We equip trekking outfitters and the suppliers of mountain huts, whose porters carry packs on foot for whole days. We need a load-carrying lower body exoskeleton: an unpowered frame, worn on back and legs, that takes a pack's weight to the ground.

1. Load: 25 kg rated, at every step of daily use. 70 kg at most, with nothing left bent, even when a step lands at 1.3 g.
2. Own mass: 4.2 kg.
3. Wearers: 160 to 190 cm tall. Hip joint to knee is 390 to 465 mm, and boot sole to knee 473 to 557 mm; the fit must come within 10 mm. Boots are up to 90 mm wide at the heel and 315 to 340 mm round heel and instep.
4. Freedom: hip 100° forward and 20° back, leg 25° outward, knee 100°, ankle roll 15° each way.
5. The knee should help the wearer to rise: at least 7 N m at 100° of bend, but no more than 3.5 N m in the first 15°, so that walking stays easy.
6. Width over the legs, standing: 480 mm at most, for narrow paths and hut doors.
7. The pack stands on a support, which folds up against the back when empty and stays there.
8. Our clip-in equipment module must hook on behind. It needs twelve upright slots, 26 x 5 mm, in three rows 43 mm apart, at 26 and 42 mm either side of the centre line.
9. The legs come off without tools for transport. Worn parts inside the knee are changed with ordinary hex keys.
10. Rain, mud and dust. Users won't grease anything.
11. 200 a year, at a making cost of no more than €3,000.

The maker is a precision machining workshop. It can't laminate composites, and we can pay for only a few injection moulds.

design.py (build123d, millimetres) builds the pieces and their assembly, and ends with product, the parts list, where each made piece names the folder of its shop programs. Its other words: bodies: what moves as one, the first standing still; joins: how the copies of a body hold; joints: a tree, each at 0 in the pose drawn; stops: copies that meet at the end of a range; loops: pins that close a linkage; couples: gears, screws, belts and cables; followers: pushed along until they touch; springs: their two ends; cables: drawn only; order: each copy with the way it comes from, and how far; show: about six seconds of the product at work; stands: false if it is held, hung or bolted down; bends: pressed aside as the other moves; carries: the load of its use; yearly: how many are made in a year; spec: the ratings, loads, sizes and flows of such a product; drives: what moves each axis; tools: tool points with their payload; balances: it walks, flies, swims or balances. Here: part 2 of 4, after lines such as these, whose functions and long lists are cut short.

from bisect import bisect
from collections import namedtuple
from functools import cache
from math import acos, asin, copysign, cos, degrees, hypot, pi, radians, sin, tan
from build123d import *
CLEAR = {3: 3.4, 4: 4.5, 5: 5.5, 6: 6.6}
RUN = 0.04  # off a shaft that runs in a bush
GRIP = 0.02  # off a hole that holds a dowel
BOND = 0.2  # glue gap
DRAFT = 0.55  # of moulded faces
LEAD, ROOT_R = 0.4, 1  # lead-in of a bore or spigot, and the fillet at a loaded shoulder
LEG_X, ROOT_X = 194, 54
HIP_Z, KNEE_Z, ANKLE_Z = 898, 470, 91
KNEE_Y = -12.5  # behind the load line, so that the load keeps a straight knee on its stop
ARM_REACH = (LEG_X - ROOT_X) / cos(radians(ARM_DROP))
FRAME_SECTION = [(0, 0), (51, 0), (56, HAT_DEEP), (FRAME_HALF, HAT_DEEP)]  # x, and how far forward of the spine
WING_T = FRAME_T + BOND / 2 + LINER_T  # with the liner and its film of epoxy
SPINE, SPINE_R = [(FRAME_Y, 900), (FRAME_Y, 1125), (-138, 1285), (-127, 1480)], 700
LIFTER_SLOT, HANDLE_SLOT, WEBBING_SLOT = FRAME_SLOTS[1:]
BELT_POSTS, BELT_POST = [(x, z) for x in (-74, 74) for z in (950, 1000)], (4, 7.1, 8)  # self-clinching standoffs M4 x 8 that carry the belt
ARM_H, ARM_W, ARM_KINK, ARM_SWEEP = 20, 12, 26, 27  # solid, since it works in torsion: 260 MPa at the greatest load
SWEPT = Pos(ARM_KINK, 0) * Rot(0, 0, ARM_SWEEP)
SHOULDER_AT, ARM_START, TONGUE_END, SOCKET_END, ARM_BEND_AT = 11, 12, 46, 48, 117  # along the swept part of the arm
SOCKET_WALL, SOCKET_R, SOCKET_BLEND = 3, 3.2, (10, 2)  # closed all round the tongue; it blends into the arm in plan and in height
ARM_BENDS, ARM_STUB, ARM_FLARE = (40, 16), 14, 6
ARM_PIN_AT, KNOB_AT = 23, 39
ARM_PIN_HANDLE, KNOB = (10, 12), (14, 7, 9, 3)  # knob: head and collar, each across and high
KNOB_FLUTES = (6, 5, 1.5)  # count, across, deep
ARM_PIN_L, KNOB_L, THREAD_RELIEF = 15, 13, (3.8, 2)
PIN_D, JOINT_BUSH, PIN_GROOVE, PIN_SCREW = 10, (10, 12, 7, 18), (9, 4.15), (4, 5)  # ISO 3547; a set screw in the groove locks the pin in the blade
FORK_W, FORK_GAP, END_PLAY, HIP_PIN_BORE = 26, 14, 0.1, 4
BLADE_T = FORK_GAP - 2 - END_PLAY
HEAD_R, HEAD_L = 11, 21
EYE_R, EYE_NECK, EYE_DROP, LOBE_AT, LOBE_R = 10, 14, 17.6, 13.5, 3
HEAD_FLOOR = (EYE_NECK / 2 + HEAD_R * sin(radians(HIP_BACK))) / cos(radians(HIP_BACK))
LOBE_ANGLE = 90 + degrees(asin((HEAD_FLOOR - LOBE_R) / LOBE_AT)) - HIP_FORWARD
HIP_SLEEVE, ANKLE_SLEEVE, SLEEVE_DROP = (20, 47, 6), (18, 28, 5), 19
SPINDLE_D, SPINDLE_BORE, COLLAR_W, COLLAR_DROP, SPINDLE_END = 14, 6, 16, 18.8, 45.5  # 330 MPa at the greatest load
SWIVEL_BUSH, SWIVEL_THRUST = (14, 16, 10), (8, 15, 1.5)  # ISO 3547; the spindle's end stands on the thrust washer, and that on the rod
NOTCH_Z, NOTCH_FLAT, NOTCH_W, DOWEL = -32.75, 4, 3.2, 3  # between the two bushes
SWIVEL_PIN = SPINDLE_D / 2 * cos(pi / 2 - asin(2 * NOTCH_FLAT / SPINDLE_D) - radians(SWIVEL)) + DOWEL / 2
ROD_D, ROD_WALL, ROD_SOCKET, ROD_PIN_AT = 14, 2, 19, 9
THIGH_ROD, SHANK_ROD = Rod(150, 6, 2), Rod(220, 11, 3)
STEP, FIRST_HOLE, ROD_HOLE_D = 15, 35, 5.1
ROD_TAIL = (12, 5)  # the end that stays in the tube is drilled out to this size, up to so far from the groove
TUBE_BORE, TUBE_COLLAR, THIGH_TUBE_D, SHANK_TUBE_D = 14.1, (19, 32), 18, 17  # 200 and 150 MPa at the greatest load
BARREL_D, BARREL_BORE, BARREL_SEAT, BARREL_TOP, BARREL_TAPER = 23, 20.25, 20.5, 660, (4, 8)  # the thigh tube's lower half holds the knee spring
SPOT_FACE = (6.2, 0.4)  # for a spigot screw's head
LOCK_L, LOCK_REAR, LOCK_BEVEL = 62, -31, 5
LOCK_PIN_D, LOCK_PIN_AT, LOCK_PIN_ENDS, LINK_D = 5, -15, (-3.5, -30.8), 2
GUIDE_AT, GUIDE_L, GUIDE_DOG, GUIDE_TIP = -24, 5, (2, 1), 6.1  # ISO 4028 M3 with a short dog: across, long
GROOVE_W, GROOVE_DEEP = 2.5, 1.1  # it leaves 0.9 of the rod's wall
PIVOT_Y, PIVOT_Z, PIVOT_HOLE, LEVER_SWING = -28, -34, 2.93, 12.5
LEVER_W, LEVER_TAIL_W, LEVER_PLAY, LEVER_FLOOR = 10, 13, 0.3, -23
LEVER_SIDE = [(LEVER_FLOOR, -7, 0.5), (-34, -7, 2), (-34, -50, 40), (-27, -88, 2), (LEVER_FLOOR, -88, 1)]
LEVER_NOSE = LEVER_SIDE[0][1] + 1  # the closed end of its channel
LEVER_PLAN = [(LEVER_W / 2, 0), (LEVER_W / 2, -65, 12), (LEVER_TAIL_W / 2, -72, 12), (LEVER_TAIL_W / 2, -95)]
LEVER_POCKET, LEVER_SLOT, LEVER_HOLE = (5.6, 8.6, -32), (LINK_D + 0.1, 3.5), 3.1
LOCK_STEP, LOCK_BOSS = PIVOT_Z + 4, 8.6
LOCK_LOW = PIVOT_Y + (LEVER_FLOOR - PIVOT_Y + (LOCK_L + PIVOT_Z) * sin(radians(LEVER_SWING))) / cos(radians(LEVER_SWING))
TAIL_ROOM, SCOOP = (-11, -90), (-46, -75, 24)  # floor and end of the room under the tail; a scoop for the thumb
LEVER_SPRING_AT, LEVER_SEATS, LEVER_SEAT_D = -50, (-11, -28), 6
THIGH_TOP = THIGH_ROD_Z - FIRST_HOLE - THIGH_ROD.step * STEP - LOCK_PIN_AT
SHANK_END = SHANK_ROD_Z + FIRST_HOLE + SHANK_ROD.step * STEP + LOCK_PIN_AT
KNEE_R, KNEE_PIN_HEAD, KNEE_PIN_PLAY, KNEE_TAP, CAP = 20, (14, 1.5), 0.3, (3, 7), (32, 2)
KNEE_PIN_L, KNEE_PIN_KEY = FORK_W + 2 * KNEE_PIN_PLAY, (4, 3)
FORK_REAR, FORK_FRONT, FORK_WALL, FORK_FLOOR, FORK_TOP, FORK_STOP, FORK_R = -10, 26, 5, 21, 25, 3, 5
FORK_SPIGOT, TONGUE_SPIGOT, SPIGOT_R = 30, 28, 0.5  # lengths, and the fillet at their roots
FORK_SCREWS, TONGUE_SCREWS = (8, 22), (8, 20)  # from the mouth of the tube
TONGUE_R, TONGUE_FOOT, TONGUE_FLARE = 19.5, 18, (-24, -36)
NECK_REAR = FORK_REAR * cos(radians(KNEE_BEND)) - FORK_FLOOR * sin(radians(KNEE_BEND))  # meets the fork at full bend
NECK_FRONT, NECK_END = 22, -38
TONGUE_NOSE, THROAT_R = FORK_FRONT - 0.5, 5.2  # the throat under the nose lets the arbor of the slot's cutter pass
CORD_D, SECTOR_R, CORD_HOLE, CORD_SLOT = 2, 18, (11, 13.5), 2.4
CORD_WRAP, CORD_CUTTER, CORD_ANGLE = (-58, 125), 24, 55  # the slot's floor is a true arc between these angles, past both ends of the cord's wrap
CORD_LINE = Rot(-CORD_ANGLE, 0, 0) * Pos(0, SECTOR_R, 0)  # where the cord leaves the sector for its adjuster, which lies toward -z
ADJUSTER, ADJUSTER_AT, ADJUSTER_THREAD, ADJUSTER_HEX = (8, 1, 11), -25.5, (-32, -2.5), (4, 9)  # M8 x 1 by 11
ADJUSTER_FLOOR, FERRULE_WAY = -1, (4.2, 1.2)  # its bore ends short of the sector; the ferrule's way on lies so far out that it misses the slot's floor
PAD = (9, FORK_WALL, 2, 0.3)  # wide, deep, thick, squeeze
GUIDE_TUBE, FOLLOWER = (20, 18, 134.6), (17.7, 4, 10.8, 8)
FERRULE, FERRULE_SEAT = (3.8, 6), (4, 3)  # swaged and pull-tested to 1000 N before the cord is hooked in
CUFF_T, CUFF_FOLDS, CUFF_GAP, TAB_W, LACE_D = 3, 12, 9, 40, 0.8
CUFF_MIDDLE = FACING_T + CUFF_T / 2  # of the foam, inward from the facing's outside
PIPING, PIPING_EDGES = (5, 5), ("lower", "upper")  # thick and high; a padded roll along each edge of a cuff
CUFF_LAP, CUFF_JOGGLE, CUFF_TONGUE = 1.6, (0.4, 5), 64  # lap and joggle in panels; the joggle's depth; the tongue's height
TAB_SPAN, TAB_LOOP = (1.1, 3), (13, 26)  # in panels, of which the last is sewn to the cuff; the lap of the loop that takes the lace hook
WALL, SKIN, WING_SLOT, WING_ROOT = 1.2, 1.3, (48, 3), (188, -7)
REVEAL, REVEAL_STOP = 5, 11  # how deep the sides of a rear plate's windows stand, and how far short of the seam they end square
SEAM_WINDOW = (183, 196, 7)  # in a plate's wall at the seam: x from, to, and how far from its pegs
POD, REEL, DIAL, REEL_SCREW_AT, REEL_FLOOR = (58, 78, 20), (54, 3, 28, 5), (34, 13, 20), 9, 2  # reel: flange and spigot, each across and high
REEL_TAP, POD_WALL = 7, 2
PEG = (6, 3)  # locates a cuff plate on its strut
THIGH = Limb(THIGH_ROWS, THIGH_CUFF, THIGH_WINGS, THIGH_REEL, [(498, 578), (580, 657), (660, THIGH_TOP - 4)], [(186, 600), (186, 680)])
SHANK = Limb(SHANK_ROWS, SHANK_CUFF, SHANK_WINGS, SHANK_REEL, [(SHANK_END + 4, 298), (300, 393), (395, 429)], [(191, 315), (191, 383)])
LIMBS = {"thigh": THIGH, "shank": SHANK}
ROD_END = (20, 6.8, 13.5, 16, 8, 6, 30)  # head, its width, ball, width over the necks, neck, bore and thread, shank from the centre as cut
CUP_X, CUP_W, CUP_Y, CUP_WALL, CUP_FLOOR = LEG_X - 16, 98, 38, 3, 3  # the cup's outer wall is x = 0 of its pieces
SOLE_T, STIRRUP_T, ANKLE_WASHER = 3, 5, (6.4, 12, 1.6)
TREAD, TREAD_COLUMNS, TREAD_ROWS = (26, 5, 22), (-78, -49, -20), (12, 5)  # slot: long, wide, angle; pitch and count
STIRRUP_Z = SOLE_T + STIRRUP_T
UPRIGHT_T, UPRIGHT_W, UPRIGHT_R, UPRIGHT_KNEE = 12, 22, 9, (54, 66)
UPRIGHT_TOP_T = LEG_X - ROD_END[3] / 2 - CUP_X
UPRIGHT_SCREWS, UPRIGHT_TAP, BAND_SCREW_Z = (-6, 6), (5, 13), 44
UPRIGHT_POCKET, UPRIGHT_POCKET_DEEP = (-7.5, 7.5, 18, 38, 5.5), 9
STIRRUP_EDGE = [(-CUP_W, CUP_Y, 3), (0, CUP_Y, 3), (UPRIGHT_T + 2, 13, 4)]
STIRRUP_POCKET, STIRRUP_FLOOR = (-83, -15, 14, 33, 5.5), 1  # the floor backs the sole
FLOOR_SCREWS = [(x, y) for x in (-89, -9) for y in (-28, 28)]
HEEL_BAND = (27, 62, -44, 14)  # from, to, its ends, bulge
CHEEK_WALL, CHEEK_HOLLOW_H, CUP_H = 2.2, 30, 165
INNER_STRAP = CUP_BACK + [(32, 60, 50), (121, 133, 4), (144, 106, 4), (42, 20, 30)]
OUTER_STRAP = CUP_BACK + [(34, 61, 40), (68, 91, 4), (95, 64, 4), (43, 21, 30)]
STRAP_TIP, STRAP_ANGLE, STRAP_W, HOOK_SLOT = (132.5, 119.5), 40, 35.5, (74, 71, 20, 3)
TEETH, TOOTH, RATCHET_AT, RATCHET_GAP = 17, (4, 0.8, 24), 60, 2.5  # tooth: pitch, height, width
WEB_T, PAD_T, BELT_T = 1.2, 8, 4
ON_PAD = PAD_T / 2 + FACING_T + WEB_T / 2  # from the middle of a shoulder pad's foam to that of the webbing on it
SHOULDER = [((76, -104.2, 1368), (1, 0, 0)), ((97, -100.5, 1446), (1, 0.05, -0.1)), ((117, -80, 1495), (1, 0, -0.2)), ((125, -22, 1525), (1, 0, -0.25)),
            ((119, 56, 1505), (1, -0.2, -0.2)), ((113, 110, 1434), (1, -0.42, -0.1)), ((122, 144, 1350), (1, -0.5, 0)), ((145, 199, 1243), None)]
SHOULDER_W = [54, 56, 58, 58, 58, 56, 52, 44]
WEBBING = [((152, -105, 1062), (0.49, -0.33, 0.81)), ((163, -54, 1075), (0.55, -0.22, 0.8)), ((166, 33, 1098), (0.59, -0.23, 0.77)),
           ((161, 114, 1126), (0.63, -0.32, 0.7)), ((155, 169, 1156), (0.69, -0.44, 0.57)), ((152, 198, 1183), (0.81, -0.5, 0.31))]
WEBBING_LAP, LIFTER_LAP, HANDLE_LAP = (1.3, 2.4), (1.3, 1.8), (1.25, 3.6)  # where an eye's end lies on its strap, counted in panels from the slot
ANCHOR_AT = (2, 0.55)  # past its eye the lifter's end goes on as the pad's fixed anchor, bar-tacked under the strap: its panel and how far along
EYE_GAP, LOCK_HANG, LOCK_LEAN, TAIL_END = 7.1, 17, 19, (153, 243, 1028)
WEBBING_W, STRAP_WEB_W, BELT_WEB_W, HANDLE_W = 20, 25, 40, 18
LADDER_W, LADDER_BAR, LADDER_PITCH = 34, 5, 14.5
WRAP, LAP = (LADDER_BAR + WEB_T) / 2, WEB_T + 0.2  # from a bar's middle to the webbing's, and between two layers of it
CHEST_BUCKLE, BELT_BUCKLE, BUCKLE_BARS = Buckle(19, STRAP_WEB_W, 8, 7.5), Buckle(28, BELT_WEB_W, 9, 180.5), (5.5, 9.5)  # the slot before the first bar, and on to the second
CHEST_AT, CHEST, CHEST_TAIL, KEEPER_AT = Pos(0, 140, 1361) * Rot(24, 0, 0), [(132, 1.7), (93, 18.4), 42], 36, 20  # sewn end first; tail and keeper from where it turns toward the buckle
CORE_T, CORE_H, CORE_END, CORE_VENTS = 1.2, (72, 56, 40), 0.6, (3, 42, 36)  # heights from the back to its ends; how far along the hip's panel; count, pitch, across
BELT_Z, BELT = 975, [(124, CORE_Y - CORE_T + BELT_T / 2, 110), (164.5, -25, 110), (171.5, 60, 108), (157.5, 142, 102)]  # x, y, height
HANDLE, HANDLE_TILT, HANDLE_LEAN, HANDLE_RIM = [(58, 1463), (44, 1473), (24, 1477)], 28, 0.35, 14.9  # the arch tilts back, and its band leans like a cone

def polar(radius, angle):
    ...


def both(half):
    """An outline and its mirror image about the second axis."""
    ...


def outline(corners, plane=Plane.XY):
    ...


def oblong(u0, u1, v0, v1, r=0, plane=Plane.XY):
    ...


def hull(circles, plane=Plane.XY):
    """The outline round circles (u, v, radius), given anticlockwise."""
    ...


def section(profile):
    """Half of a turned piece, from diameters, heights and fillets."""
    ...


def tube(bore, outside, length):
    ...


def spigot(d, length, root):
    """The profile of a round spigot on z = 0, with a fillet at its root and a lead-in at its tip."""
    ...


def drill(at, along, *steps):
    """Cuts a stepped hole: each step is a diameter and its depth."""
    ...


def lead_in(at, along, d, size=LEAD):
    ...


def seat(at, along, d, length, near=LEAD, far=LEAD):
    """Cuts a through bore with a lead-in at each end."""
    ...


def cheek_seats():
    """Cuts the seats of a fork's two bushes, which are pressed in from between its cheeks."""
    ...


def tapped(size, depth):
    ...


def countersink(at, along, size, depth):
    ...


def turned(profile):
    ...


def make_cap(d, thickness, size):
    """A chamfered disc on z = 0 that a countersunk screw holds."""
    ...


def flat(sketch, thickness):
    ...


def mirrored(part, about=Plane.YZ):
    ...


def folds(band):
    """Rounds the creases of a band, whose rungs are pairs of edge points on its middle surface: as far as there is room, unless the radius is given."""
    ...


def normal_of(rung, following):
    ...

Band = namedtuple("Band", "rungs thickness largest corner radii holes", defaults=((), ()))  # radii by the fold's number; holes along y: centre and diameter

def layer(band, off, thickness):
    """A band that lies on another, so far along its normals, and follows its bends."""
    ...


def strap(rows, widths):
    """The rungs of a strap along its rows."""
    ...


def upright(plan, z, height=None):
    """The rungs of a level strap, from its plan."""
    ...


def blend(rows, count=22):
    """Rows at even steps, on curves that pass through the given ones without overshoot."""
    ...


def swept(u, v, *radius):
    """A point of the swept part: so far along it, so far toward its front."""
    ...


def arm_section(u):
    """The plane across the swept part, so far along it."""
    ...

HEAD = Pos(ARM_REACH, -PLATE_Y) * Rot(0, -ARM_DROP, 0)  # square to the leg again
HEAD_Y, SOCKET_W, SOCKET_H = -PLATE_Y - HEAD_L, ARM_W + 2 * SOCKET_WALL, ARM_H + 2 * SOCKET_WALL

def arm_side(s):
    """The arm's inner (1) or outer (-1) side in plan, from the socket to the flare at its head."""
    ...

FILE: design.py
@cache
def make_right_hip_arm():
    with BuildPart() as arm:
        extrude(outline(arm_side(-1) + arm_side(1)[::-1]), SOCKET_H / 2, both=True)
        for s in (-1, 1):
            step = [(SOCKET_END, s * ARM_H / 2, SOCKET_BLEND[1]), (2 * ARM_REACH, s * ARM_H / 2), (2 * ARM_REACH, s * SOCKET_H), (SOCKET_END, s * SOCKET_H)]
            extrude(SWEPT * outline(step, Plane.XZ), ARM_REACH, both=True, mode=Mode.SUBTRACT)
        with BuildSketch(Plane(HEAD * Plane.XZ.offset(HEAD_L + ARM_FLARE).location)):
            Rectangle(3 * FORK_W, 3 * FORK_W)
            Rectangle(FORK_W, 2 * HEAD_R, mode=Mode.SUBTRACT)
        extrude(amount=-HEAD_L, mode=Mode.SUBTRACT)
        with BuildPart(mode=Mode.PRIVATE) as head:
            with BuildSketch(Plane.YZ):
                Circle(HEAD_R)
                Rectangle(HEAD_L, 2 * HEAD_R, align=(Align.MAX, Align.CENTER))
            extrude(amount=FORK_W / 2, both=True)
            extrude(oblong(-FORK_GAP / 2, FORK_GAP / 2, -HEAD_FLOOR, HEAD_L), ARM_H, both=True, mode=Mode.SUBTRACT)
            cheek_seats()
        add(HEAD * head.part)
        with BuildSketch(arm_section(ARM_START)):
            RectangleRounded(ARM_W, ARM_H, SOCKET_R)
        extrude(amount=TONGUE_END - ARM_START, mode=Mode.SUBTRACT)
        chamfer(arm.faces().sort_by(SWEPT.x_axis)[0].inner_wires()[0].edges(), LEAD)
        drill((*swept(ARM_PIN_AT, 0), -SOCKET_H / 2), (0, 0, 1), (CLEAR[5], SOCKET_H / 2))
        drill((*swept(KNOB_AT, -SOCKET_W / 2), 0), SWEPT.y_axis.direction, (CLEAR[5], SOCKET_W / 2))
    return arm.part


def make_left_hip_arm():
    return mirrored(make_right_hip_arm(), Plane.XY)


def thumb_thread(length):
    """The profile of an M5 shank with its relief."""
    root, relief = THREAD_RELIEF
    return [(root, 0), THREAD_RELIEF, (5, relief + 0.6), (5, length - 0.6), (root, length), (0, length)]


ARM_PIN = [(0, -ARM_PIN_HANDLE[1]), (ARM_PIN_HANDLE[0] - 2, -ARM_PIN_HANDLE[1]), (ARM_PIN_HANDLE[0], 1 - ARM_PIN_HANDLE[1]), (ARM_PIN_HANDLE[0], 0), *thumb_thread(ARM_PIN_L)]
ARM_KNOB = [(0, -KNOB[1] - KNOB[3]), (KNOB[0] - 2, -KNOB[1] - KNOB[3]), (KNOB[0], 1 - KNOB[1] - KNOB[3]), (KNOB[0], -KNOB[3]), (KNOB[2], -KNOB[3]), (KNOB[2], 0),
            *thumb_thread(KNOB_L)]


def pin_shank(half):
    """The profile of a joint's pin, from the groove in its middle to one end."""
    d, (root, wide) = PIN_D - RUN, PIN_GROOVE
    return [(d, -wide / 2), (root, -wide / 2), (root, wide / 2), (d, wide / 2), (d, half - 0.5), (d - 1, half), (0, half)]


HIP_PIN = [(0, -FORK_W / 2), (PIN_D - RUN - 1, -FORK_W / 2), (PIN_D - RUN, 0.5 - FORK_W / 2), *pin_shank(FORK_W / 2)]


def make_arm_pin():
    return turned(ARM_PIN)


def make_arm_knob():
    count, across, deep = KNOB_FLUTES
    with BuildPart() as knob:
        revolve(section(ARM_KNOB), Axis.Z)
        with BuildSketch(), PolarLocations((KNOB[0] + across) / 2 - deep, count):
            Circle(across / 2)
        extrude(amount=-KNOB[1] - KNOB[3], mode=Mode.SUBTRACT)
    return knob.part


def make_hip_pin():
    with BuildPart() as pin:
        revolve(section(HIP_PIN), Axis.Z)
        drill((0, 0, FORK_W / 2), (0, 0, -1), (HIP_PIN_BORE, FORK_W))
    return pin.part


SPINDLE = [(0, -EYE_DROP), (COLLAR_W, -EYE_DROP), (COLLAR_W, -COLLAR_DROP), (SPINDLE_D - RUN, -COLLAR_DROP, ROOT_R), (SPINDLE_D - RUN, 0.5 - SPINDLE_END),
           (SPINDLE_D - RUN - 1, -SPINDLE_END), (0, -SPINDLE_END)]
SPINDLE_HOLLOW = SPINDLE_END - COLLAR_DROP - 2 * ROOT_R


def make_hip_eye():
    """Its neck stops the backward swing, its lobe the forward one; the notch in its spindle limits the swivel."""
    lobe = Vector(LOBE_AT, 0).rotate(Axis.Z, LOBE_ANGLE)
    with BuildPart() as eye:
        revolve(section(SPINDLE), Axis.Z)
        extrude(oblong(-COLLAR_W, COLLAR_W, -EYE_NECK / 2, EYE_NECK / 2), SPINDLE_END, both=True, mode=Mode.INTERSECT)
        with BuildSketch(Plane.YZ) as blade:
            add(hull([(0, 0, EYE_R), (lobe.X, lobe.Y, LOBE_R)]))
            Rectangle(EYE_NECK, COLLAR_DROP, align=(Align.CENTER, Align.MAX))
            fillet([v for v in blade.vertices() if abs(abs(v.X) - EYE_NECK / 2) < 1e-3 and -EYE_R < v.Y < 0], 3.5)
        extrude(amount=COLLAR_W / 2, both=True)
        for s in (-1, 1):
            face = [(s * BLADE_T / 2, -EYE_DROP, ROOT_R), (s * COLLAR_W, -EYE_DROP), (s * COLLAR_W, EYE_DROP), (s * BLADE_T / 2, EYE_DROP)]
            extrude(outline(face, Plane.XZ), 2 * EYE_R, both=True, mode=Mode.SUBTRACT)
        seat((BLADE_T / 2, 0, 0), (-1, 0, 0), PIN_D, BLADE_T)
        drill((0, 0, 0), (0, 0, 1), (PIN_SCREW[0], 2 * EYE_R))
        drill((0, 0, -SPINDLE_END), (0, 0, 1), (SPINDLE_BORE, SPINDLE_HOLLOW))
        extrude(oblong(-SPINDLE_D, -NOTCH_FLAT, NOTCH_Z - NOTCH_W / 2, NOTCH_Z + NOTCH_W / 2, 0, Plane.YZ), SPINDLE_D, both=True, mode=Mode.SUBTRACT)
    return eye.part


def make_hip_sleeve():
    across, length, corner = HIP_SLEEVE
    with BuildPart() as sleeve:
        with BuildSketch():
            RectangleRounded(across, across, corner)
        extrude(amount=-length)
        drill((0, 0, 0), (0, 0, -1), (SWIVEL_BUSH[1], length - ROD_SOCKET), (ROD_D, length))
        lead_in((0, 0, 0), (0, 0, -1), SWIVEL_BUSH[1])
        lead_in((0, 0, -length), (0, 0, 1), ROD_D)
        drill((across / 2, -SWIVEL_PIN, SLEEVE_DROP + NOTCH_Z), (-1, 0, 0), (DOWEL - GRIP, across))
        drill((0, -across / 2, ROD_SOCKET - length - ROD_PIN_AT), (0, 1, 0), (DOWEL - GRIP, across))
    return sleeve.part


# ---- Rods, tubes and length locks


def hole_heights(rod):
    return [-FIRST_HOLE - k * STEP for k in range(rod.holes)]


def groove_ends(rod):
    """The guide screw's dog meets them at the first and at the last hole."""
    heights, play = hole_heights(rod), (GROOVE_W - GUIDE_DOG[0]) / 2
    return [z + GUIDE_AT - LOCK_PIN_AT for z in (heights[0] - play, heights[-1] + play)]


def rod_profile(rod):
    bore, end = ROD_D - 2 * ROD_WALL, -rod.length
    return [(bore, end), (ROD_D - 1, end), (ROD_D, end + 0.5), (ROD_D, -ROD_SOCKET - 1), (ROD_D - RUN, -ROD_SOCKET), (ROD_D - RUN, -0.5), (ROD_D - 1, 0), (bore, 0)]


def make_rod(size=THIGH_ROD):
    """Its holes and its groove lie where the sideways bending leaves it unstressed."""
    top, bottom = groove_ends(size)
    with BuildPart() as rod:
        revolve(section(rod_profile(size)), Axis.Z)
        for z in hole_heights(size):
            drill((0, 0, z), (0, -1, 0), (ROD_HOLE_D, ROD_D))
        drill((0, -ROD_D, -ROD_PIN_AT), (0, 1, 0), (DOWEL, 2 * ROD_D))
        drill((0, 0, -size.length), (0, 0, 1), (ROD_TAIL[0], size.length + bottom - ROD_TAIL[1]))
        with BuildSketch(Plane.XZ.offset(GROOVE_DEEP - ROD_D / 2)):
            with Locations((0, (top + bottom) / 2)):
                SlotCenterToCenter(top - bottom, GROOVE_W, rotation=90)
        extrude(amount=ROD_D, dir=(0, 1, 0), mode=Mode.SUBTRACT)
    return rod.part


def make_shank_rod():
    return make_rod(SHANK_ROD)


def collar(waist):
    """A tube's outside at its lock."""
    d, length = TUBE_COLLAR
    return [(d - 2 * LEAD, 0), (d, -LEAD), (d, -length), (waist, -length - 2 * (d - waist))]


BARREL_AT, THIGH_TUBE_L, SHANK_TUBE_L = BARREL_TOP - THIGH_TOP, THIGH_TOP - KNEE_Z - FORK_TOP, KNEE_Z + NECK_END - SHANK_END
THIGH_TUBE = [*collar(THIGH_TUBE_D), (THIGH_TUBE_D, BARREL_AT + sum(BARREL_TAPER)), (BARREL_D, BARREL_AT + BARREL_TAPER[0]), (BARREL_D, -THIGH_TUBE_L)]
SHANK_TUBE = [*collar(SHANK_TUBE_D), (SHANK_TUBE_D, -SHANK_TUBE_L)]
THIGH_SEATS = [((s * (BARREL_D / 2 - SPOT_FACE[1]), 0, z - THIGH_TUBE_L), (s, 0, 0)) for s in (-1, 1) for z in FORK_SCREWS]  # on both sides, so that it fits either leg
SHANK_SEATS = [((0, SHANK_TUBE_D / 2 - SPOT_FACE[1], z - SHANK_TUBE_L), (0, 1, 0)) for z in TONGUE_SCREWS]


def make_tube(outside, mouth, seats, *bores):
    """The rod slides in its bore and the lock pin bears in its wall; its mouth takes a spigot of the knee."""
    end = outside[-1][1]
    with BuildPart() as piece:
        revolve(section([(TUBE_BORE, 0), *outside, (TUBE_BORE, end)]), Axis.Z)
        drill((0, 0, end), (0, 0, 1), *bores)
        lead_in((0, 0, 0), (0, 0, -1), TUBE_BORE)
        lead_in((0, 0, end), (0, 0, 1), mouth)
        drill((0, 0, LOCK_PIN_AT), (0, -1, 0), (LOCK_PIN_D, ROD_D))
        drill((0, 0, GUIDE_AT), (0, 1, 0), (3, ROD_D))
        for at, out in seats:
            drill(at, out, (SPOT_FACE[0], 1))
            drill(at, -Vector(out), (CLEAR[3], 3))
    return piece.part


def make_thigh_tube():
    return make_tube(THIGH_TUBE, BARREL_SEAT, THIGH_SEATS, (BARREL_SEAT, FORK_SPIGOT + 1), (BARREL_BORE, THIGH_TUBE_L + BARREL_AT))


def make_shank_tube():
    return make_tube(SHANK_TUBE, TUBE_BORE, SHANK_SEATS)


def make_lock_lever():
    """A rocker: pressing its tail draws the lock pin."""
    with BuildPart() as lever:
        extrude(outline(LEVER_SIDE, Plane.YZ), LEVER_TAIL_W, both=True)
        extrude(outline(both(LEVER_PLAN), Plane.XZ), -2 * PIVOT_Y, dir=(0, -1, 0), mode=Mode.INTERSECT)
        with BuildSketch(Plane.XZ.offset(-LEVER_POCKET[2])):
            with Locations((0, LOCK_PIN_AT)):
                SlotOverall(LEVER_POCKET[1], LEVER_POCKET[0], rotation=90)
        extrude(amount=LEVER_W, dir=(0, 1, 0), mode=Mode.SUBTRACT)
        with BuildSketch(Plane.YZ):
            with Locations((PIVOT_Y, LOCK_PIN_AT)):
                SlotOverall(LEVER_SLOT[1], LEVER_SLOT[0], rotation=90)
            with Locations((PIVOT_Y, PIVOT_Z)):
                Circle(LEVER_HOLE / 2)
        extrude(amount=LEVER_W, both=True, mode=Mode.SUBTRACT)
        drill((0, LEVER_SEATS[1], LEVER_SPRING_AT), (0, 1, 0), (LEVER_SEAT_D, LEVER_W))
    return lever.part


LOCK_PIN_L = LOCK_PIN_ENDS[0] - LOCK_PIN_ENDS[1]
LINK_AT = PIVOT_Y - LOCK_PIN_ENDS[1]
LOCK_PIN = [(0, 0), (LOCK_PIN_D - RUN, 0), (LOCK_PIN_D - RUN, LOCK_PIN_L - 0.6), (LOCK_PIN_D - 1.2, LOCK_PIN_L), (0, LOCK_PIN_L)]


def make_lock_pin():
    with BuildPart() as pin:
        revolve(section(LOCK_PIN), Axis.Z)
        drill((LOCK_PIN_D, 0, LINK_AT), (-1, 0, 0), (LINK_D - GRIP, 2 * LOCK_PIN_D))
    return pin.part


def make_spring(spring):
    return turned(tube(spring.outer - 2 * spring.wire, spring.outer, spring.fitted))


# ---- Knee


def make_knee_fork():
    """Its front wall covers the cord and stops the straight knee; the spring stands on its spigot."""
    with BuildPart() as fork:
        with BuildSketch(Plane.YZ) as side:
            Circle(KNEE_R)
            add(outline([(FORK_REAR, 0), (FORK_REAR, FORK_TOP), (FORK_FRONT, FORK_TOP), (FORK_FRONT, FORK_STOP), (0, FORK_STOP)]))
            fillet(side.vertices().sort_by_distance((FORK_REAR, KNEE_R - 3, 0))[0], 3)
        extrude(amount=FORK_W / 2, both=True)
        extrude(outline(both([(FORK_W / 2, FORK_FRONT, FORK_R), (FORK_W / 2, -2 * KNEE_R)])), 2 * KNEE_R, both=True, mode=Mode.INTERSECT)
        add(Pos(0, -KNEE_Y, FORK_TOP) * turned(spigot(BARREL_SEAT - RUN, FORK_SPIGOT, SPIGOT_R)))
        extrude(oblong(-FORK_GAP / 2, FORK_GAP / 2, -2 * KNEE_R, FORK_FRONT - FORK_WALL, 3, Plane.XY.offset(FORK_FLOOR)), 3 * KNEE_R, dir=(0, 0, -1), mode=Mode.SUBTRACT)
        extrude(oblong(-PAD[0] / 2, PAD[0] / 2, KNEE_R, FORK_FRONT + 1, 0, Plane.XY.offset(FORK_STOP)), PAD[2] - PAD[3], dir=(0, 0, 1), mode=Mode.SUBTRACT)
        cheek_seats()
        for z in FORK_SCREWS:
            drill((FORK_W / 2, -KNEE_Y, FORK_TOP + z), (-1, 0, 0), (3, FORK_W))
        drill((0, CORD_HOLE[1], FORK_FLOOR), (0, 0, 1), (CORD_HOLE[0], 2 * FORK_SPIGOT))
    return fork.part


def make_knee_tongue():
    """The cord lies on the round floor of its slot, and leaves it on a tangent for the adjuster."""
    throat, below = polar(TONGUE_NOSE + THROAT_R, -CORD_ANGLE)
    ledge = below - THROAT_R
    flanks = [(BLADE_T / 2, 2 * KNEE_R), (BLADE_T / 2, TONGUE_FLARE[0], 20), (TONGUE_FOOT / 2, TONGUE_FLARE[1]), (TONGUE_FOOT / 2, NECK_END)]
    floor = SECTOR_R - CORD_D / 2
    ends = [polar(floor + CORD_CUTTER / 2, angle) for angle in CORD_WRAP]
    with BuildPart() as tongue:
        with BuildSketch(Plane.YZ) as face:
            with BuildLine():
                Polyline((throat, ledge), (NECK_FRONT, ledge), (NECK_FRONT, NECK_END), (NECK_REAR, NECK_END), (NECK_REAR, FORK_STOP), (TONGUE_NOSE, FORK_STOP), (TONGUE_NOSE, 0))
                nose = CenterArc((0, 0), TONGUE_NOSE, 0, -CORD_ANGLE)
                TangentArc(nose @ 1, (throat, ledge), tangent=nose % 1)
            make_face()
            Circle(TONGUE_R)
            for corner in ((NECK_REAR, -14, 0), (NECK_FRONT, ledge, 0)):
                fillet(face.vertices().sort_by_distance(corner)[0], 3)
        extrude(amount=TONGUE_FOOT, both=True)
        extrude(outline(both(flanks), Plane.XZ), 2 * KNEE_R, both=True, mode=Mode.INTERSECT)
        add(Pos(0, -KNEE_Y, NECK_END) * Rot(180, 0, 0) * turned(spigot(TUBE_BORE - RUN, TONGUE_SPIGOT, SPIGOT_R)))
        with BuildSketch(Plane.YZ):
            add(outline([(0, 0), ends[0], (2 * KNEE_R, ends[0][1]), (2 * KNEE_R, 2 * KNEE_R), ends[1]]))
            with Locations(ends[1]):
                Circle(CORD_CUTTER / 2)
            with Locations((ends[0][0] + KNEE_R / 2, ends[0][1])):
                SlotCenterToCenter(KNEE_R, CORD_CUTTER)
            Circle(floor, mode=Mode.SUBTRACT)
        extrude(amount=CORD_SLOT / 2, both=True, mode=Mode.SUBTRACT)
        seat((BLADE_T / 2, 0, 0), (-1, 0, 0), PIN_D, BLADE_T)
        drill((0, 0, 0), (0, -1, 0), (PIN_SCREW[0], KNEE_R))
        mouth, along = CORD_LINE * Pos(0, 0, ADJUSTER_THREAD[0]), CORD_LINE.z_axis.direction
        drill(mouth.position, along, (ADJUSTER[0], ADJUSTER_THREAD[1] - ADJUSTER_THREAD[0]), (ADJUSTER[0] - ADJUSTER[1], ADJUSTER_FLOOR - ADJUSTER_THREAD[0]))
        drill((mouth * Pos(0, FERRULE_WAY[1], 0)).position, along, (FERRULE_WAY[0], 3 * KNEE_R))
        for z in TONGUE_SCREWS:
            drill((0, -KNEE_Y + ROD_D, NECK_END - z), (0, -1, 0), (3, 2 * ROD_D))
    return tongue.part


KNEE_PIN = [*[(d, z - KNEE_PIN_L / 2) for d, z in ((0, -KNEE_PIN_HEAD[1]), (KNEE_PIN_HEAD[0] - 1, -KNEE_PIN_HEAD[1]), (KNEE_PIN_HEAD[0], 0.5 - KNEE_PIN_HEAD[1]),
                                                   (KNEE_PIN_HEAD[0], 0), (PIN_D - RUN, 0))], *pin_shank(KNEE_PIN_L / 2)]
SPRING_FOLLOWER = [(0, -FOLLOWER[1]), (FOLLOWER[0] - 1, -FOLLOWER[1]), (FOLLOWER[0], 0.5 - FOLLOWER[1]), (FOLLOWER[0], 0), (FOLLOWER[2], 0), (FOLLOWER[2], FOLLOWER[3] - 1),
                   (FOLLOWER[2] - 2, FOLLOWER[3]), (0, FOLLOWER[3])]
CORD_ADJUSTER = [(0, 0), (ADJUSTER[0] - 1.2, 0), (ADJUSTER[0], 0.6), (ADJUSTER[0], ADJUSTER[2] - 0.6), (ADJUSTER[0] - 1.2, ADJUSTER[2]), (0, ADJUSTER[2])]


def make_knee_pin():
    with BuildPart() as pin:
        revolve(section(KNEE_PIN), Axis.Z)
        drill((0, 0, KNEE_PIN_L / 2), (0, 0, -1), *tapped(*KNEE_TAP))
        add(Rot(180, 0, 0) * key_socket(-KNEE_PIN[0][1], *KNEE_PIN_KEY), mode=Mode.SUBTRACT)
    return pin.part


def make_knee_cap():
    return make_cap(*CAP, KNEE_TAP[0])


def make_stop_pad():
    return flat(oblong(-PAD[0] / 2, PAD[0] / 2, -PAD[1], 0, 0.5), PAD[2])


def make_spring_guide():
    return turned(tube(GUIDE_TUBE[1], GUIDE_TUBE[0], GUIDE_TUBE[2]))


def cord_way():
    """The hole for the cord along z, with the slot by which the finished cord is laid in from the side."""
    with BuildPart() as way:
        with BuildSketch():
            with Locations((KNEE_R / 2, 0)):
                SlotCenterToCenter(KNEE_R, CORD_SLOT)
        extrude(amount=KNEE_R, both=True)
    return way.part


def make_spring_follower():
    with BuildPart() as follower:
        revolve(section(SPRING_FOLLOWER), Axis.Z)
        drill((0, 0, -FOLLOWER[1]), (0, 0, 1), FERRULE_SEAT)
        add(cord_way(), mode=Mode.SUBTRACT)
    return follower.part


def make_cord_adjuster():
    """A slotted hollow screw: the cord's ferrule sits on the floor of its socket, and backing it out preloads the spring."""
    with BuildPart() as adjuster:
        revolve(section(CORD_ADJUSTER), Axis.Z)
        with BuildSketch():
            RegularPolygon(ADJUSTER_HEX[0] / 2, 6, major_radius=False)
        extrude(amount=ADJUSTER_HEX[1], mode=Mode.SUBTRACT)
        add(cord_way(), mode=Mode.SUBTRACT)
        lead_in((0, 0, ADJUSTER[2]), (0, 0, -1), CORD_SLOT)
    return adjuster.part


# ---- Housings and cuffs, drawn in place on the right leg

THIGH_LOCK = Pos(LEG_X, 0, THIGH_TOP)
SHANK_LOCK = Pos(LEG_X, 0, SHANK_END) * Rot(0, 180, 0)
KNEE = Pos(LEG_X, KNEE_Y, KNEE_Z)


def tapered(cuff, point, z):
    """Where a point of the cuff's upper level lies at another height."""
    upper, lower = cuff.levels
    toward = Vector(cuff.toward)
    return toward + (Vector(point) - toward) * (1 + (cuff.taper - 1) * (upper - z) / (upper - lower)) + Vector(0, 0, z)


def cuff_span(cuff):
    """Two heights, well below and above the cuff and its plates."""
    return cuff.levels[1] - 45, cuff.levels[0] + 30


def cone(cuff, sketch):
    """A plan at the cuff's upper level, lofted along its taper."""
    ends = []
    for z in cuff_span(cuff):
        origin, unit = tapered(cuff, (0, 0), z), tapered(cuff, (1, 0), z)
        ends.append(Pos(origin) * scale(sketch, (unit - origin).length, about=(0, 0, 0), mode=Mode.PRIVATE))
    return loft(ends, ruled=True, mode=Mode.PRIVATE)


def wing_plan(cuff, points, inset):
    centre = Vector(cuff.centre)
    points = [Vector(p) - (Vector(p) - centre).normalized() * inset for p in points]
    with BuildSketch() as plan:
        with BuildLine():
            Spline(*points)
            Polyline(points[-1], WING_ROOT, (WING_ROOT[0], 4 * WING_ROOT[1] - 3 * points[-1].Y), centre, points[0])
        make_face()
    return plan.sketch


def reel_seat(reel, side=1):
    (x, y, z), angle = reel
    way = Vector(side * cos(radians(angle)), sin(radians(angle)), 0)
    return Plane((side * x, y, z), x_dir=(0, 0, 1), z_dir=way).location


@cache
def cuff_room(cuff):
    """All that lies inside the cuff's facing, which is bent at each rung but the one where it opens."""
    rungs = [cuff_rung(cuff, k, 0, cuff_span(cuff)) for k in range(CUFF_FOLDS)]
    with BuildPart(mode=Mode.PRIVATE) as room:
        loft([Face(Wire.make_polygon(corners)) for corners in zip(*rungs)], ruled=True)
        fillet(room.edges().filter_by(lambda edge: abs((edge % 0).Z) > 0.5).sort_by_distance(rungs[0][0])[1:], cuff.fold)
    return room.part


def wing_solid(cuff, spec, start, end):
    """What fills the space between a wing's outer face and the cuff, from one y to another."""
    with BuildPart() as solid:
        add(cone(cuff, wing_plan(cuff, spec.plan, 0)))
        extrude(outline(spec.edge, Plane.XZ.offset(-start)), abs(end - start), dir=(0, end - start, 0), mode=Mode.INTERSECT)
        add(cuff_room(cuff), mode=Mode.SUBTRACT)
    return solid.part


def plate_place(spec):
    """A cuff plate's own axes: x runs from its root to its tip."""
    root, tip = Vector(spec.plan[-1]), Vector(spec.plan[0])
    return Plane((root.X, root.Y, spec.edge[0][1]), x_dir=tip - root, z_dir=(0, 0, 1)).location

@cache
def make_right_cuff_plate(limb_name, front):
    """A skin that flows out of the strut, hollow toward the leg, with a wall at the seam. The front one carries the lace reel."""
    limb = LIMBS[limb_name]
    cuff, spec, s = limb.cuff, limb.wings[front], 1 if front else -1
    seam, wall = Plane.XZ.offset(-spec.seam), Plane.XZ.offset(-spec.seam - s * SKIN)
    with BuildPart(mode=Mode.PRIVATE) as plate:
        add(wing_solid(cuff, spec, spec.seam, s * 120))
        if front:
            with BuildPart():
                add(reel_seat(limb.reel) * turned([(0, 0), (POD[0], 0), (POD[1], -POD[2]), (POD[1] - 8, -POD[2] - 8), (0, -POD[2] - 8)]))
                split(bisect_by=seam, keep=Keep.BOTTOM)
                add(cuff_room(cuff), mode=Mode.SUBTRACT)
        with BuildPart(mode=Mode.SUBTRACT):
            add(cone(cuff, wing_plan(cuff, spec.plan, SKIN)))
            with BuildSketch(wall):
                offset(outline(spec.edge), -SKIN)
                split(bisect_by=Plane.YZ.offset(spec.hollow))
            extrude(amount=120, dir=(0, s, 0), mode=Mode.INTERSECT)
            if spec.windows:
                with BuildPart(mode=Mode.SUBTRACT):
                    with BuildSketch(seam.offset(REVEAL_STOP)):
                        add([offset(outline(window), WALL, mode=Mode.PRIVATE) for window in spec.windows])
                    extrude(amount=120, dir=(0, s, 0))
                    add(cone(cuff, wing_plan(cuff, spec.plan, REVEAL)), mode=Mode.SUBTRACT)
        (_, low), (_, high) = limb.pegs
        extrude(oblong(*SEAM_WINDOW[:2], low + SEAM_WINDOW[2], high - SEAM_WINDOW[2], 4, seam), SKIN, dir=(0, s, 0), mode=Mode.SUBTRACT)
        for window in spec.windows:
            extrude(outline(window, wall), 120, dir=(0, s, 0), mode=Mode.SUBTRACT)
        if spec.slots:
            with BuildSketch(wall):
                with Locations(*spec.slots):
                    SlotOverall(*WING_SLOT, rotation=90)
            extrude(amount=120, dir=(0, s, 0), mode=Mode.SUBTRACT)
        if front:
            face = reel_seat(limb.reel)
            inward = -face.z_axis.direction
            drill(face.position, inward, (REEL[2] + 0.4, REEL[3]))
            boss, floor, foot = REEL[2] + 2 * POD_WALL, -REEL[3] - REEL_FLOOR, POD_WALL - POD[2] - 8
            hollow = [(0, floor), (boss, floor), (boss, -POD_WALL), (POD[0] - 2 * SKIN, -POD_WALL), (POD[1] - 3 * SKIN, -POD[2]), (POD[1] - 8 - SKIN, foot), (0, foot)]
            with BuildPart(mode=Mode.SUBTRACT):
                add(face * turned(hollow))
                split(bisect_by=wall, keep=Keep.BOTTOM)
            for x in (-REEL_SCREW_AT, REEL_SCREW_AT):
                drill((face * Pos(x, 0, 0)).position, inward, (CLEAR[3], POD[2]))
        for x, z in limb.pegs:
            add(Solid.make_cone(PEG[0] / 2, PEG[0] / 2 - 0.3, PEG[1], Plane((x, spec.seam, z), z_dir=(0, -s, 0))))
    with BuildPart() as piece:
        add(plate_place(spec).inverse() * plate.part)
    return piece.part


def make_left_cuff_plate(limb_name, front):
    return mirrored(make_right_cuff_plate(limb_name, front))


def lever_room(wall=0):
    """What a housing leaves free for the lever; or that with a wall round it."""
    behind, high, low = LOCK_REAR - 10, LEVER_FLOOR + wall, LOCK_LOW + wall
    channel = [(behind, LEVER_NOSE + wall), (high, LEVER_NOSE + wall), (high, LOCK_STEP + wall), (low, LOCK_STEP + wall), (low, -LOCK_L - 1), (behind, -LOCK_L - 1)]
    bevel = LOCK_BEVEL + 1.5 * wall
    with BuildPart() as room:
        extrude(outline(channel, Plane.YZ), LEVER_W / 2 + LEVER_PLAY + wall, both=True)
        extrude(oblong(behind, TAIL_ROOM[0] + 0.8 * wall, TAIL_ROOM[1] - wall, wall - LOCK_L, 0, Plane.YZ), LEVER_TAIL_W / 2 + LEVER_PLAY + wall, both=True)
        with BuildSketch(Plane.YZ):
            add(outline([(LOCK_REAR + bevel + 1, 1), (LOCK_REAR - 5, 1), (LOCK_REAR - 5, -bevel - 5)]))
            with Locations(SCOOP[:2]):
                Circle(SCOOP[2] + wall)
            with Locations((PIVOT_Y, PIVOT_Z)):
                Circle((LOCK_BOSS if wall else PIVOT_HOLE) / 2)
        extrude(amount=ROD_D, both=True)
        for z, y, d in ((LOCK_PIN_AT, 0, LOCK_PIN_D + 2 * LEVER_PLAY), (LEVER_SPRING_AT, LEVER_SEATS[0], LEVER_SEAT_D)):
            add(Solid.make_cylinder((LOCK_BOSS if wall else d) / 2, -LOCK_REAR, Plane((0, y + 3 * wall, z), z_dir=(0, -1, 0))))
    return room.part


def housing(limb, lock, bore, seats):
    """A hollow strut round its tube, with the cored roots of its two wings and the channel of its lever."""
    strut = lambda wall: loft([oblong(LEG_X - inner + wall, LEG_X + outer - wall, y0 + wall, y1 - wall, r - wall, Plane.XY.offset(z))
                               for z, inner, outer, y0, y1, r in blend(limb.rows)], mode=Mode.PRIVATE)
    with BuildPart() as shell:
        for spec in limb.wings:
            add(wing_solid(limb.cuff, spec, WING_ROOT[1], spec.seam))
        for spec, s in zip(limb.wings, (-1, 1)):
            with BuildSketch(Plane.XZ.offset(-WING_ROOT[1])):
                offset(outline(spec.edge), -SKIN)
                split(bisect_by=Plane.YZ.offset(WING_ROOT[0] - 2 * SKIN), keep=Keep.BOTTOM)
            extrude(amount=abs(spec.seam - WING_ROOT[1]) - SKIN, dir=(0, s, 0), mode=Mode.SUBTRACT)
        add(strut(0))
        with BuildPart(mode=Mode.SUBTRACT):
            for z0, z1 in limb.hollows:
                extrude(oblong(0, 2 * LEG_X, -50, 50, 0, Plane.XY.offset(z0)), z1 - z0, dir=(0, 0, 1))
            add(strut(WALL), mode=Mode.INTERSECT)
            add(lock * lever_room(WALL), mode=Mode.SUBTRACT)
        for spec in limb.wings:
            for x, z in limb.pegs:
                drill((x, spec.seam, z), (0, -spec.seam, 0), (PEG[0] + 2 * BOND, PEG[1] + 1))
        add(lock * lever_room(), mode=Mode.SUBTRACT)
        add(lock * turned([(0, 0), *[(d + 2 * BOND, z) for d, z in bore], (0, bore[-1][1])]), mode=Mode.SUBTRACT)
        for at, out, d in [((0, 0, GUIDE_AT), (0, 1, 0), CLEAR[3]), *[((0, 0, at[2]), out, SPOT_FACE[0]) for at, out in seats]]:
            add(lock * Solid.make_cylinder(d / 2, KNEE_R, Plane(at, z_dir=out)), mode=Mode.SUBTRACT)
    return shell.part


@cache
def make_right_thigh_housing():
    """The tube goes in from the knee."""
    return housing(THIGH, THIGH_LOCK, [(TUBE_COLLAR[0], 0), (TUBE_COLLAR[0], THIGH_TUBE[-3][1]), *THIGH_TUBE[-2:]], THIGH_SEATS[:2])


@cache
def make_right_shank_housing():
    """The tube goes in from the ankle."""
    return housing(SHANK, SHANK_LOCK, [(TUBE_COLLAR[0], 0), *SHANK_TUBE[2:]], SHANK_SEATS)


def make_left_thigh_housing():
    return mirrored(make_right_thigh_housing())


def make_left_shank_housing():
    return mirrored(make_right_shank_housing())


def cuff_rung(cuff, k, out, heights):
    """A rung along the cuff's taper, k panels round a polygon that lies so far outside its oval."""
    stretch, angles = 1 / cos(pi / CUFF_FOLDS), [radians(cuff.gap + 360 * (k // 1 + n) / CUFF_FOLDS) for n in (0, 1)]
    a, b = [Vector([c + (r + out) * stretch * f(angle) for c, r, f in zip(cuff.centre, cuff.radii, (cos, sin))]) for angle in angles]
    return tuple(tapered(cuff, a + (b - a) * (k % 1), z) for z in heights)


def cuff_rungs(cuff, edges, insets):
    """From the joggle round the leg to the end that lies under the front plate, at two heights: each so far above the lower (0) or upper (1) edge."""
    rungs = []
    for k in (CUFF_JOGGLE[0], *range(1, CUFF_FOLDS + 1)):
        heights = [a + (b - a) * (1 - cos(radians(cuff.gap + 360 * k / CUFF_FOLDS))) / 2 for a, b in (cuff.bottom, cuff.top)]
        rungs.append(cuff_rung(cuff, k, 0, [heights[edge] + inset for edge, inset in zip(edges, insets)]))
    return rungs[:-1] + [tuple(p + (q - p).normalized() * CUFF_GAP for p, q in zip(rungs[-1], rungs[-2]))]


def cuff_band(limb):
    z = limb.reel[0][2]
    tongue = [cuff_rung(limb.cuff, k, -CUFF_JOGGLE[1], (z - CUFF_TONGUE / 2, z + CUFF_TONGUE / 2)) for k in (-CUFF_LAP, -1, 0)]
    rungs, radius = tongue + cuff_rungs(limb.cuff, (0, 1), (PIPING[1], -PIPING[1])), limb.cuff.fold
    return layer(Band(rungs, CUFF_T, radius, 2, [(k, radius) for k in range(len(tongue) + 1, len(rungs))]), CUFF_MIDDLE, CUFF_T)


def piping_band(limb, edge):
    thick, high = PIPING
    return layer(Band(cuff_rungs(limb.cuff, (edge, edge), (-high * edge, high * (1 - edge))), thick, limb.cuff.fold, 2), CUFF_MIDDLE, thick)


def tab_rungs(limb):
    z = limb.reel[0][2]
    return [cuff_rung(limb.cuff, k, WEB_T / 2, (z - TAB_W / 2, z + TAB_W / 2)) for k in (TAB_SPAN[0], *range(int(TAB_SPAN[0]) + 1, TAB_SPAN[1] + 1))]


def hook_place(limb):
    """The lace hook's prong, in the loop at the tab's end: x points toward the lace, and z toward the leg."""
    end, before = tab_rungs(limb)[:2]
    inward = normal_of(end, before)
    return Plane((end[0] + end[1]) / 2, x_dir=(end[1] - end[0]).cross(inward), z_dir=inward).location * Pos(-WRAP, 0, -WRAP)


def tab_band(limb):
    """The webbing on the cuff's free end. The lace hook lifts out of its sewn loop, and the cuff opens."""
    rungs, place = tab_rungs(limb), hook_place(limb)
    half = (rungs[0][1] - rungs[0][0]).length / 2
    loop = [(WRAP - TAB_LOOP[1], LAP - WRAP), (WRAP - TAB_LOOP[0], LAP - WRAP), (-WRAP, WRAP), (WRAP, WRAP)]
    return Band([tuple((place * Pos(x, y, -z)).position for y in (-half, half)) for x, z in loop] + rungs, WEB_T, 42, 2)


# ---- Ankle and stirrup


def make_ankle_sleeve():
    across, length, corner = ANKLE_SLEEVE
    with BuildPart() as sleeve:
        with BuildSketch():
            RectangleRounded(across, across, corner)
        extrude(amount=length)
        drill((0, 0, length), (0, 0, -1), (ROD_D, ROD_SOCKET), (ROD_END[5], length))
        lead_in((0, 0, length), (0, 0, -1), ROD_D)
        drill((0, -across / 2, length - ROD_SOCKET + ROD_PIN_AT), (0, 1, 0), (DOWEL - GRIP, across))
    return sleeve.part


UPRIGHT_H = ANKLE_Z - STIRRUP_Z


def make_ankle_upright():
    """Its face on the boot band is x = 0, and it stands on z = 0."""
    low, high = UPRIGHT_KNEE
    with BuildPart() as post:
        with BuildSketch(Plane.YZ):
            add(outline(both([(UPRIGHT_W / 2, 0), (UPRIGHT_W / 2, low, 12), (UPRIGHT_R, high, 12), (UPRIGHT_R, UPRIGHT_H)])))
            with Locations((0, UPRIGHT_H)):
                Circle(UPRIGHT_R)
        extrude(amount=UPRIGHT_T, dir=(1, 0, 0))
        extrude(outline([(UPRIGHT_T + 1, low - 2), (UPRIGHT_TOP_T, high - 2, 12), (UPRIGHT_TOP_T, 2 * ANKLE_Z), (UPRIGHT_T + 1, 2 * ANKLE_Z)], Plane.XZ),
                UPRIGHT_W, both=True, mode=Mode.SUBTRACT)
        extrude(oblong(*UPRIGHT_POCKET, Plane.YZ), UPRIGHT_POCKET_DEEP, dir=(1, 0, 0), mode=Mode.SUBTRACT)
        drill((0, 0, UPRIGHT_H), (1, 0, 0), (ROD_END[5], UPRIGHT_T))
        drill((0, 0, BAND_SCREW_Z), (1, 0, 0), (4, UPRIGHT_T))
        for y in UPRIGHT_SCREWS:
            drill((UPRIGHT_T / 2, y, 0), (0, 0, 1), *tapped(*UPRIGHT_TAP))
    return post.part


def stirrup_outline():
    return outline(STIRRUP_EDGE + [(x, -y, r) for x, y, r in STIRRUP_EDGE[::-1]])


def make_stirrup_plate():
    with BuildPart() as plate:
        extrude(stirrup_outline(), STIRRUP_T, dir=(0, 0, 1))
        with BuildSketch(Plane.XY.offset(STIRRUP_FLOOR)):
            add(oblong(*STIRRUP_POCKET))
            mirror(about=Plane.XZ)
        extrude(amount=STIRRUP_T, mode=Mode.SUBTRACT)
        for x, y in FLOOR_SCREWS:
            drill((x, y, 0), (0, 0, 1), (4, STIRRUP_T))
        for y in UPRIGHT_SCREWS:
            countersink((UPRIGHT_T / 2, y, 0), (0, 0, 1), 5, STIRRUP_T)
    return plate.part


def make_sole_pad():
    """A herringbone tread. It is cemented on like a boot's sole, and covers the upright's screws."""
    long, wide, angle = TREAD
    with BuildPart() as pad:
        with BuildSketch():
            add(stirrup_outline())
            for k, x in enumerate(TREAD_COLUMNS):
                with Locations((x, 0)), GridLocations(0, TREAD_ROWS[0], 1, TREAD_ROWS[1]):
                    SlotOverall(long, wide, rotation=angle * (-1) ** k, mode=Mode.SUBTRACT)
        extrude(amount=SOLE_T)
    return pad.part


STRAP_FACE = Plane((-CUP_W, *STRAP_TIP), x_dir=(0, -cos(radians(STRAP_ANGLE)), -sin(radians(STRAP_ANGLE))), z_dir=(-1, 0, 0))


def cup_form(inset):
    """The boot's room (inset by the wall) or the outside of the heel band; it widens upward by the draft."""
    ends, bulge = HEEL_BAND[2:]
    plans = []
    for z in (0, CUP_H):
        out = z * tan(radians(DRAFT)) - inset
        rear = ends - out
        sides = (out, -CUP_W - out) if inset else (0, -CUP_W)
        with BuildSketch(Plane.XY.offset(z)) as plan:
            with BuildLine():
                ThreePointArc((sides[0], rear + inset / 2), (-CUP_W / 2, rear - bulge), (sides[1], rear + inset / 2))
                Polyline((sides[1], rear + inset / 2), (sides[1], CUP_H), (sides[0], CUP_H), (sides[0], rear + inset / 2))
            make_face()
        plans.append(plan.sketch)
    return loft(plans, ruled=True, mode=Mode.PRIVATE)


def cheek(s, inset=0):
    """A gusset beside the upright; or, inset, the hollow that is cored in it from below."""
    root = UPRIGHT_W / 2 + 0.3
    foot = [(0, root), (UPRIGHT_T, root + 0.2), (0, CUP_Y - 6)]
    top = [(0, root), (1.5, root + 0.025), (0, root + 2.7)]
    if inset:
        foot = [(0, root + inset), (UPRIGHT_T - 1.8 * inset, root + inset), (0, CUP_Y - 6 - 2 * inset)]
        top = [(0.3, root + inset + 0.3), (2.2, root + inset + 0.3), (0.3, root + inset + 3.6)]
    ends = [outline([(x, s * y) for x, y in plan], Plane.XY.offset(z)) for plan, z in ((foot, 0), (top, CHEEK_HOLLOW_H if inset else UPRIGHT_KNEE[0]))]
    return loft(ends, ruled=True, mode=Mode.PRIVATE)


@cache
def make_right_boot_band():
    """A heel cup with two instep straps, which thin toward their tips."""
    low, high = HEEL_BAND[:2]
    pitch, tall, wide = TOOTH
    with BuildPart() as band:
        extrude(outline(OUTER_STRAP, Plane.YZ), CUP_WALL, dir=(-1, 0, 0))
        extrude(outline(INNER_STRAP, Plane.YZ.offset(-CUP_W)), CUP_WALL, dir=(1, 0, 0))
        with BuildPart():
            add(cup_form(0))
            extrude(oblong(-2 * CUP_Y, -CUP_Y, low, high, 0, Plane.YZ), CUP_W, dir=(-1, 0, 0), mode=Mode.INTERSECT)
        add(cup_form(CUP_WALL), mode=Mode.SUBTRACT)
        extrude(oblong(-CUP_W, 0, -CUP_Y, CUP_Y), CUP_FLOOR, dir=(0, 0, 1))
        for s in (-1, 1):
            add(cheek(s))
            add(cheek(s, CHEEK_WALL), mode=Mode.SUBTRACT)
        with BuildSketch(Plane(STRAP_FACE.location * Rot(90, 0, 0))):
            with Locations(*[(4 + k * pitch, 0) for k in range(TEETH)]):
                Polygon((0, 0), (0.8 * pitch, 0), (0.8 * pitch, tall), (0.6 * pitch, tall), align=None)
        extrude(amount=wide / 2, both=True)
        with BuildSketch(Plane.YZ):
            with Locations(HOOK_SLOT[:2]):
                SlotOverall(*HOOK_SLOT[2:], rotation=STRAP_ANGLE + 90)
        extrude(amount=CUP_WALL, dir=(-1, 0, 0), mode=Mode.SUBTRACT)
        for x, y in FLOOR_SCREWS:
            countersink((x, y, CUP_FLOOR), (0, 0, -1), 4, CUP_FLOOR)
        drill((0, 0, BAND_SCREW_Z), (-1, 0, 0), (CLEAR[4], CUP_WALL))
    return band.part


def make_left_boot_band():
    return mirrored(make_right_boot_band())


# ---- Harness


SHOULDER_PAD = Band(strap(SHOULDER, SHOULDER_W), PAD_T, 120, 14)
PAD_NORMALS = [normal_of(*pair) for pair in zip(SHOULDER_PAD.rungs, SHOULDER_PAD.rungs[1:])]


def bar_on_pad(k, f, lift=0):
    """A ladder lock's bar over the shoulder pad's panel k, that share of its length along, with y pointing up the strap."""
    start, end, out = Vector(SHOULDER[k][0]), Vector(SHOULDER[k + 1][0]), PAD_NORMALS[k]
    return Plane(start + (end - start) * f + out * (ON_PAD + lift + WRAP), x_dir=(start - end).cross(out), z_dir=out).location


UPPER_BAR, LOWER_BAR = bar_on_pad(ANCHOR_AT[0], 0, WEB_T), bar_on_pad(len(PAD_NORMALS) - 1, 1)
LIFTER_LOCK = UPPER_BAR * Rot(-LOCK_LEAN, 0, 0) * Pos(0, LADDER_PITCH, 0)
CHEST_LOCK = LOWER_BAR * Rot(LOCK_HANG, 0, 0) * Pos(0, -LADDER_PITCH, 0)


def round_bar(bar, *points):
    """Rows round a bar, from points in its y-z plane."""
    return [((bar * Pos(0, y, z)).position, -bar.x_axis.direction) for y, z in points]


def on_frame(x, z, off):
    """A point so far in front of the frame's rear face."""
    def along(points, u):
        (u0, v0), (u1, v1) = next(pair for pair in zip(points, points[1:]) if u <= pair[1][0])
        return v0 + (v1 - v0) * (u - u0) / (u1 - u0)
    return Vector(x, along([p[::-1] for p in SPINE], z) + along(FRAME_SECTION, x) + off, z)


def eye_rows(slot, way, rows, lap, gap=0.7, rim=0):
    """A strap's rows with the eye before them. Its end goes through the slot, round the frame's rim, and is bar-tacked to the strap between two of the rows."""
    x, z, length, width, angle = slot
    middle = Vector(x, z) + polar((width - WEB_T) / 2 - gap, angle + 90)
    a, b = [on_frame(p.X, p.Y, 0) for p in (middle + polar(s * way * length / 2, angle) for s in (-1, 1))]
    snug = WEB_T / 2 if rim else 0  # an eye over a deep rim is drawn down on it
    front, rear = [((a + b) / 2 + (0, off - snug, 0), b - a) for off in (EYE_GAP, -WEB_T / 2)]
    rows = [(Vector(p), across) for p, across in (rear, *rows)]
    normals = [(q - p).cross(Vector(across)).normalized() for (p, across), (q, _) in zip(rows, rows[1:])]
    off, tail = LAP if normals[0].Y > 0 else -LAP, []
    for k, f in [divmod(at, 1) for at in (lap[1], *range(int(lap[1]), int(lap[0]), -1), lap[0])]:
        k = int(k)
        before, here = normals[k if f else k - 1], normals[k]
        tail.append((rows[k][0] + (rows[k + 1][0] - rows[k][0]) * f + (before + here) * (off / (1 + before.dot(here))), rows[k if f else k - 1][1]))
    over = [(on_frame(*tuple(middle + polar(rim, angle + 90))[:2], off), b - a) for off in (-snug, WING_T + snug)] if rim else []
    return [*tail[:-1], (tail[-1][0], b - a), *over, front, *rows]


LADDER_LOW = -WRAP - WEB_T - 0.25
LADDER_WAY = [(WRAP, LADDER_LOW), (WRAP, WRAP), (-WRAP, WRAP), (-WRAP, -WRAP)]


def ladder_rows(lock, s):
    """Round the middle bar and back under the end bar, which pinches the tail on the standing part."""
    return round_bar(lock, *[(s * y, z) for y, z in ((-22, LADDER_LOW), *LADDER_WAY, (-19, -WRAP))])


def buckled(buckle, standing, tail):
    """A level strap from its sewn end, through the buckle's ladder, to the end of its tail."""
    plan = [*standing[:-1], (standing[-1], buckle.y + LADDER_LOW), *[(buckle.bar - x, buckle.y + y) for x, y in LADDER_WAY], (tail[0], buckle.y - WRAP), *tail[1:]]
    return Band(upright(plan, 0, buckle.webbing), WEB_T, 40, 1)


CHEST_TURN = Vector(CHEST[-1], CHEST_BUCKLE.y - WRAP)
CHEST_RUN = (Vector(CHEST[-2]) - (CHEST[-1], CHEST_BUCKLE.y + LADDER_LOW)).normalized()
KEEPER = Plane(CHEST_TURN + CHEST_RUN * KEEPER_AT - (0, LAP / 2), x_dir=(0, 0, 1), z_dir=CHEST_RUN).location


def webbing(rows, width, largest):
    return Band(strap(rows, [width] * len(rows)), WEB_T, largest, 1)


def shoulder_strap():
    """Along the pad and over its anchor, with a loop round the end bar of each ladder lock."""
    rows, radii = [], []
    for k, fold in list(enumerate(folds(SHOULDER_PAD), 1))[ANCHOR_AT[0]:]:
        a, b = PAD_NORMALS[k - 1:k + 1]
        over = (a - b * a.dot(b)) * (WEB_T / (1 - a.dot(b) ** 2)) * (not rows)
        rows.append((Vector(SHOULDER[k][0]) + (a + b) * (ON_PAD / (1 + a.dot(b))) + over, SHOULDER[k][1]))
        radii.append(fold.radius + ON_PAD)
    upper = round_bar(UPPER_BAR, (-12, WRAP), (WRAP, WRAP), (WRAP, -WRAP))
    band = webbing(upper + rows + round_bar(LOWER_BAR, (-WRAP, -WRAP), (-WRAP, WRAP), (12, WRAP)), STRAP_WEB_W, WRAP)
    return band._replace(radii=list(enumerate(radii, len(upper) - 1)))


def shoulder_webbing():
    """From the frame's lower wing up to the ladder lock, round its bar, and down as the tail."""
    return webbing(eye_rows(WEBBING_SLOT, -1, WEBBING + ladder_rows(CHEST_LOCK, 1), WEBBING_LAP) + [(TAIL_END, None)], WEBBING_W, 160)


def load_lifter():
    """From its anchor on the pad to an eye in the frame's top slot, and back to the lock on the shoulder, where it draws the load toward the wearer."""
    x, z = LIFTER_SLOT[:2]
    lock = ladder_rows(LIFTER_LOCK, -1)[1:] + round_bar(LIFTER_LOCK, (36, 0))
    anchor = [row for f in (ANCHOR_AT[1], 0) for row in round_bar(bar_on_pad(ANCHOR_AT[0], f), (0, -WRAP))]
    return webbing(anchor + eye_rows(LIFTER_SLOT, 1, [(on_frame(x + 2, z + 19, -WEB_T / 2), lock[0][1])] + lock, LIFTER_LAP), STRAP_WEB_W, 20)


def handle():
    """An arch between the frame's two inner slots."""
    x, z = HANDLE_SLOT[:2]
    normal = Vector(0, *polar(1, HANDLE_TILT))
    points = [Vector(u, on_frame(x, z, -WEB_T / 2).Y - (v - z) * tan(radians(HANDLE_TILT)), v) for u, v in HANDLE]
    points.append(Vector(0, points[-1].Y, points[-1].Z))
    arch = [(p, normal.cross((q - p).normalized()) + normal * HANDLE_LEAN) for p, q in zip(points, points[1:])]
    rows = eye_rows(HANDLE_SLOT, 1, arch + [(points[-1], None)], HANDLE_LAP, 0.1, HANDLE_RIM)
    rungs = strap(rows, [HANDLE_W] * len(rows))[:-1]
    return Band(rungs + [tuple(Vector(-p.X, p.Y, p.Z) for p in rung) for rung in rungs[::-1]], WEB_T, 60, 1)


def round_waist(plan):
    return upright([(-x, y, h) for x, y, h in plan[::-1]] + plan, 0)


def post_holes(d):
    return [((x, BELT[0][1], z - BELT_Z), d) for x, z in BELT_POSTS]


def belt_core(belt):
    """It follows the belt's bends at the back, and ends beside the hips."""
    side, front = [Vector(p[:2]) for p in BELT[1:3]]
    plan = [(x, y, h) for (x, y, _), h in zip([BELT[0], side, side + (front - side) * CORE_END], CORE_H)]
    count, pitch, vent = CORE_VENTS
    holes = post_holes(BELT_POST[1] + 0.2) + [(((k - (count - 1) / 2) * pitch, BELT[0][1], 0), vent) for k in range(count)]
    middle = Band(round_waist(plan), CORE_T, 0, 14, list(enumerate(fold.radius for fold in list(folds(belt))[1:-1])), holes)
    return layer(middle, (CORE_T - BELT_T) / 2, CORE_T)
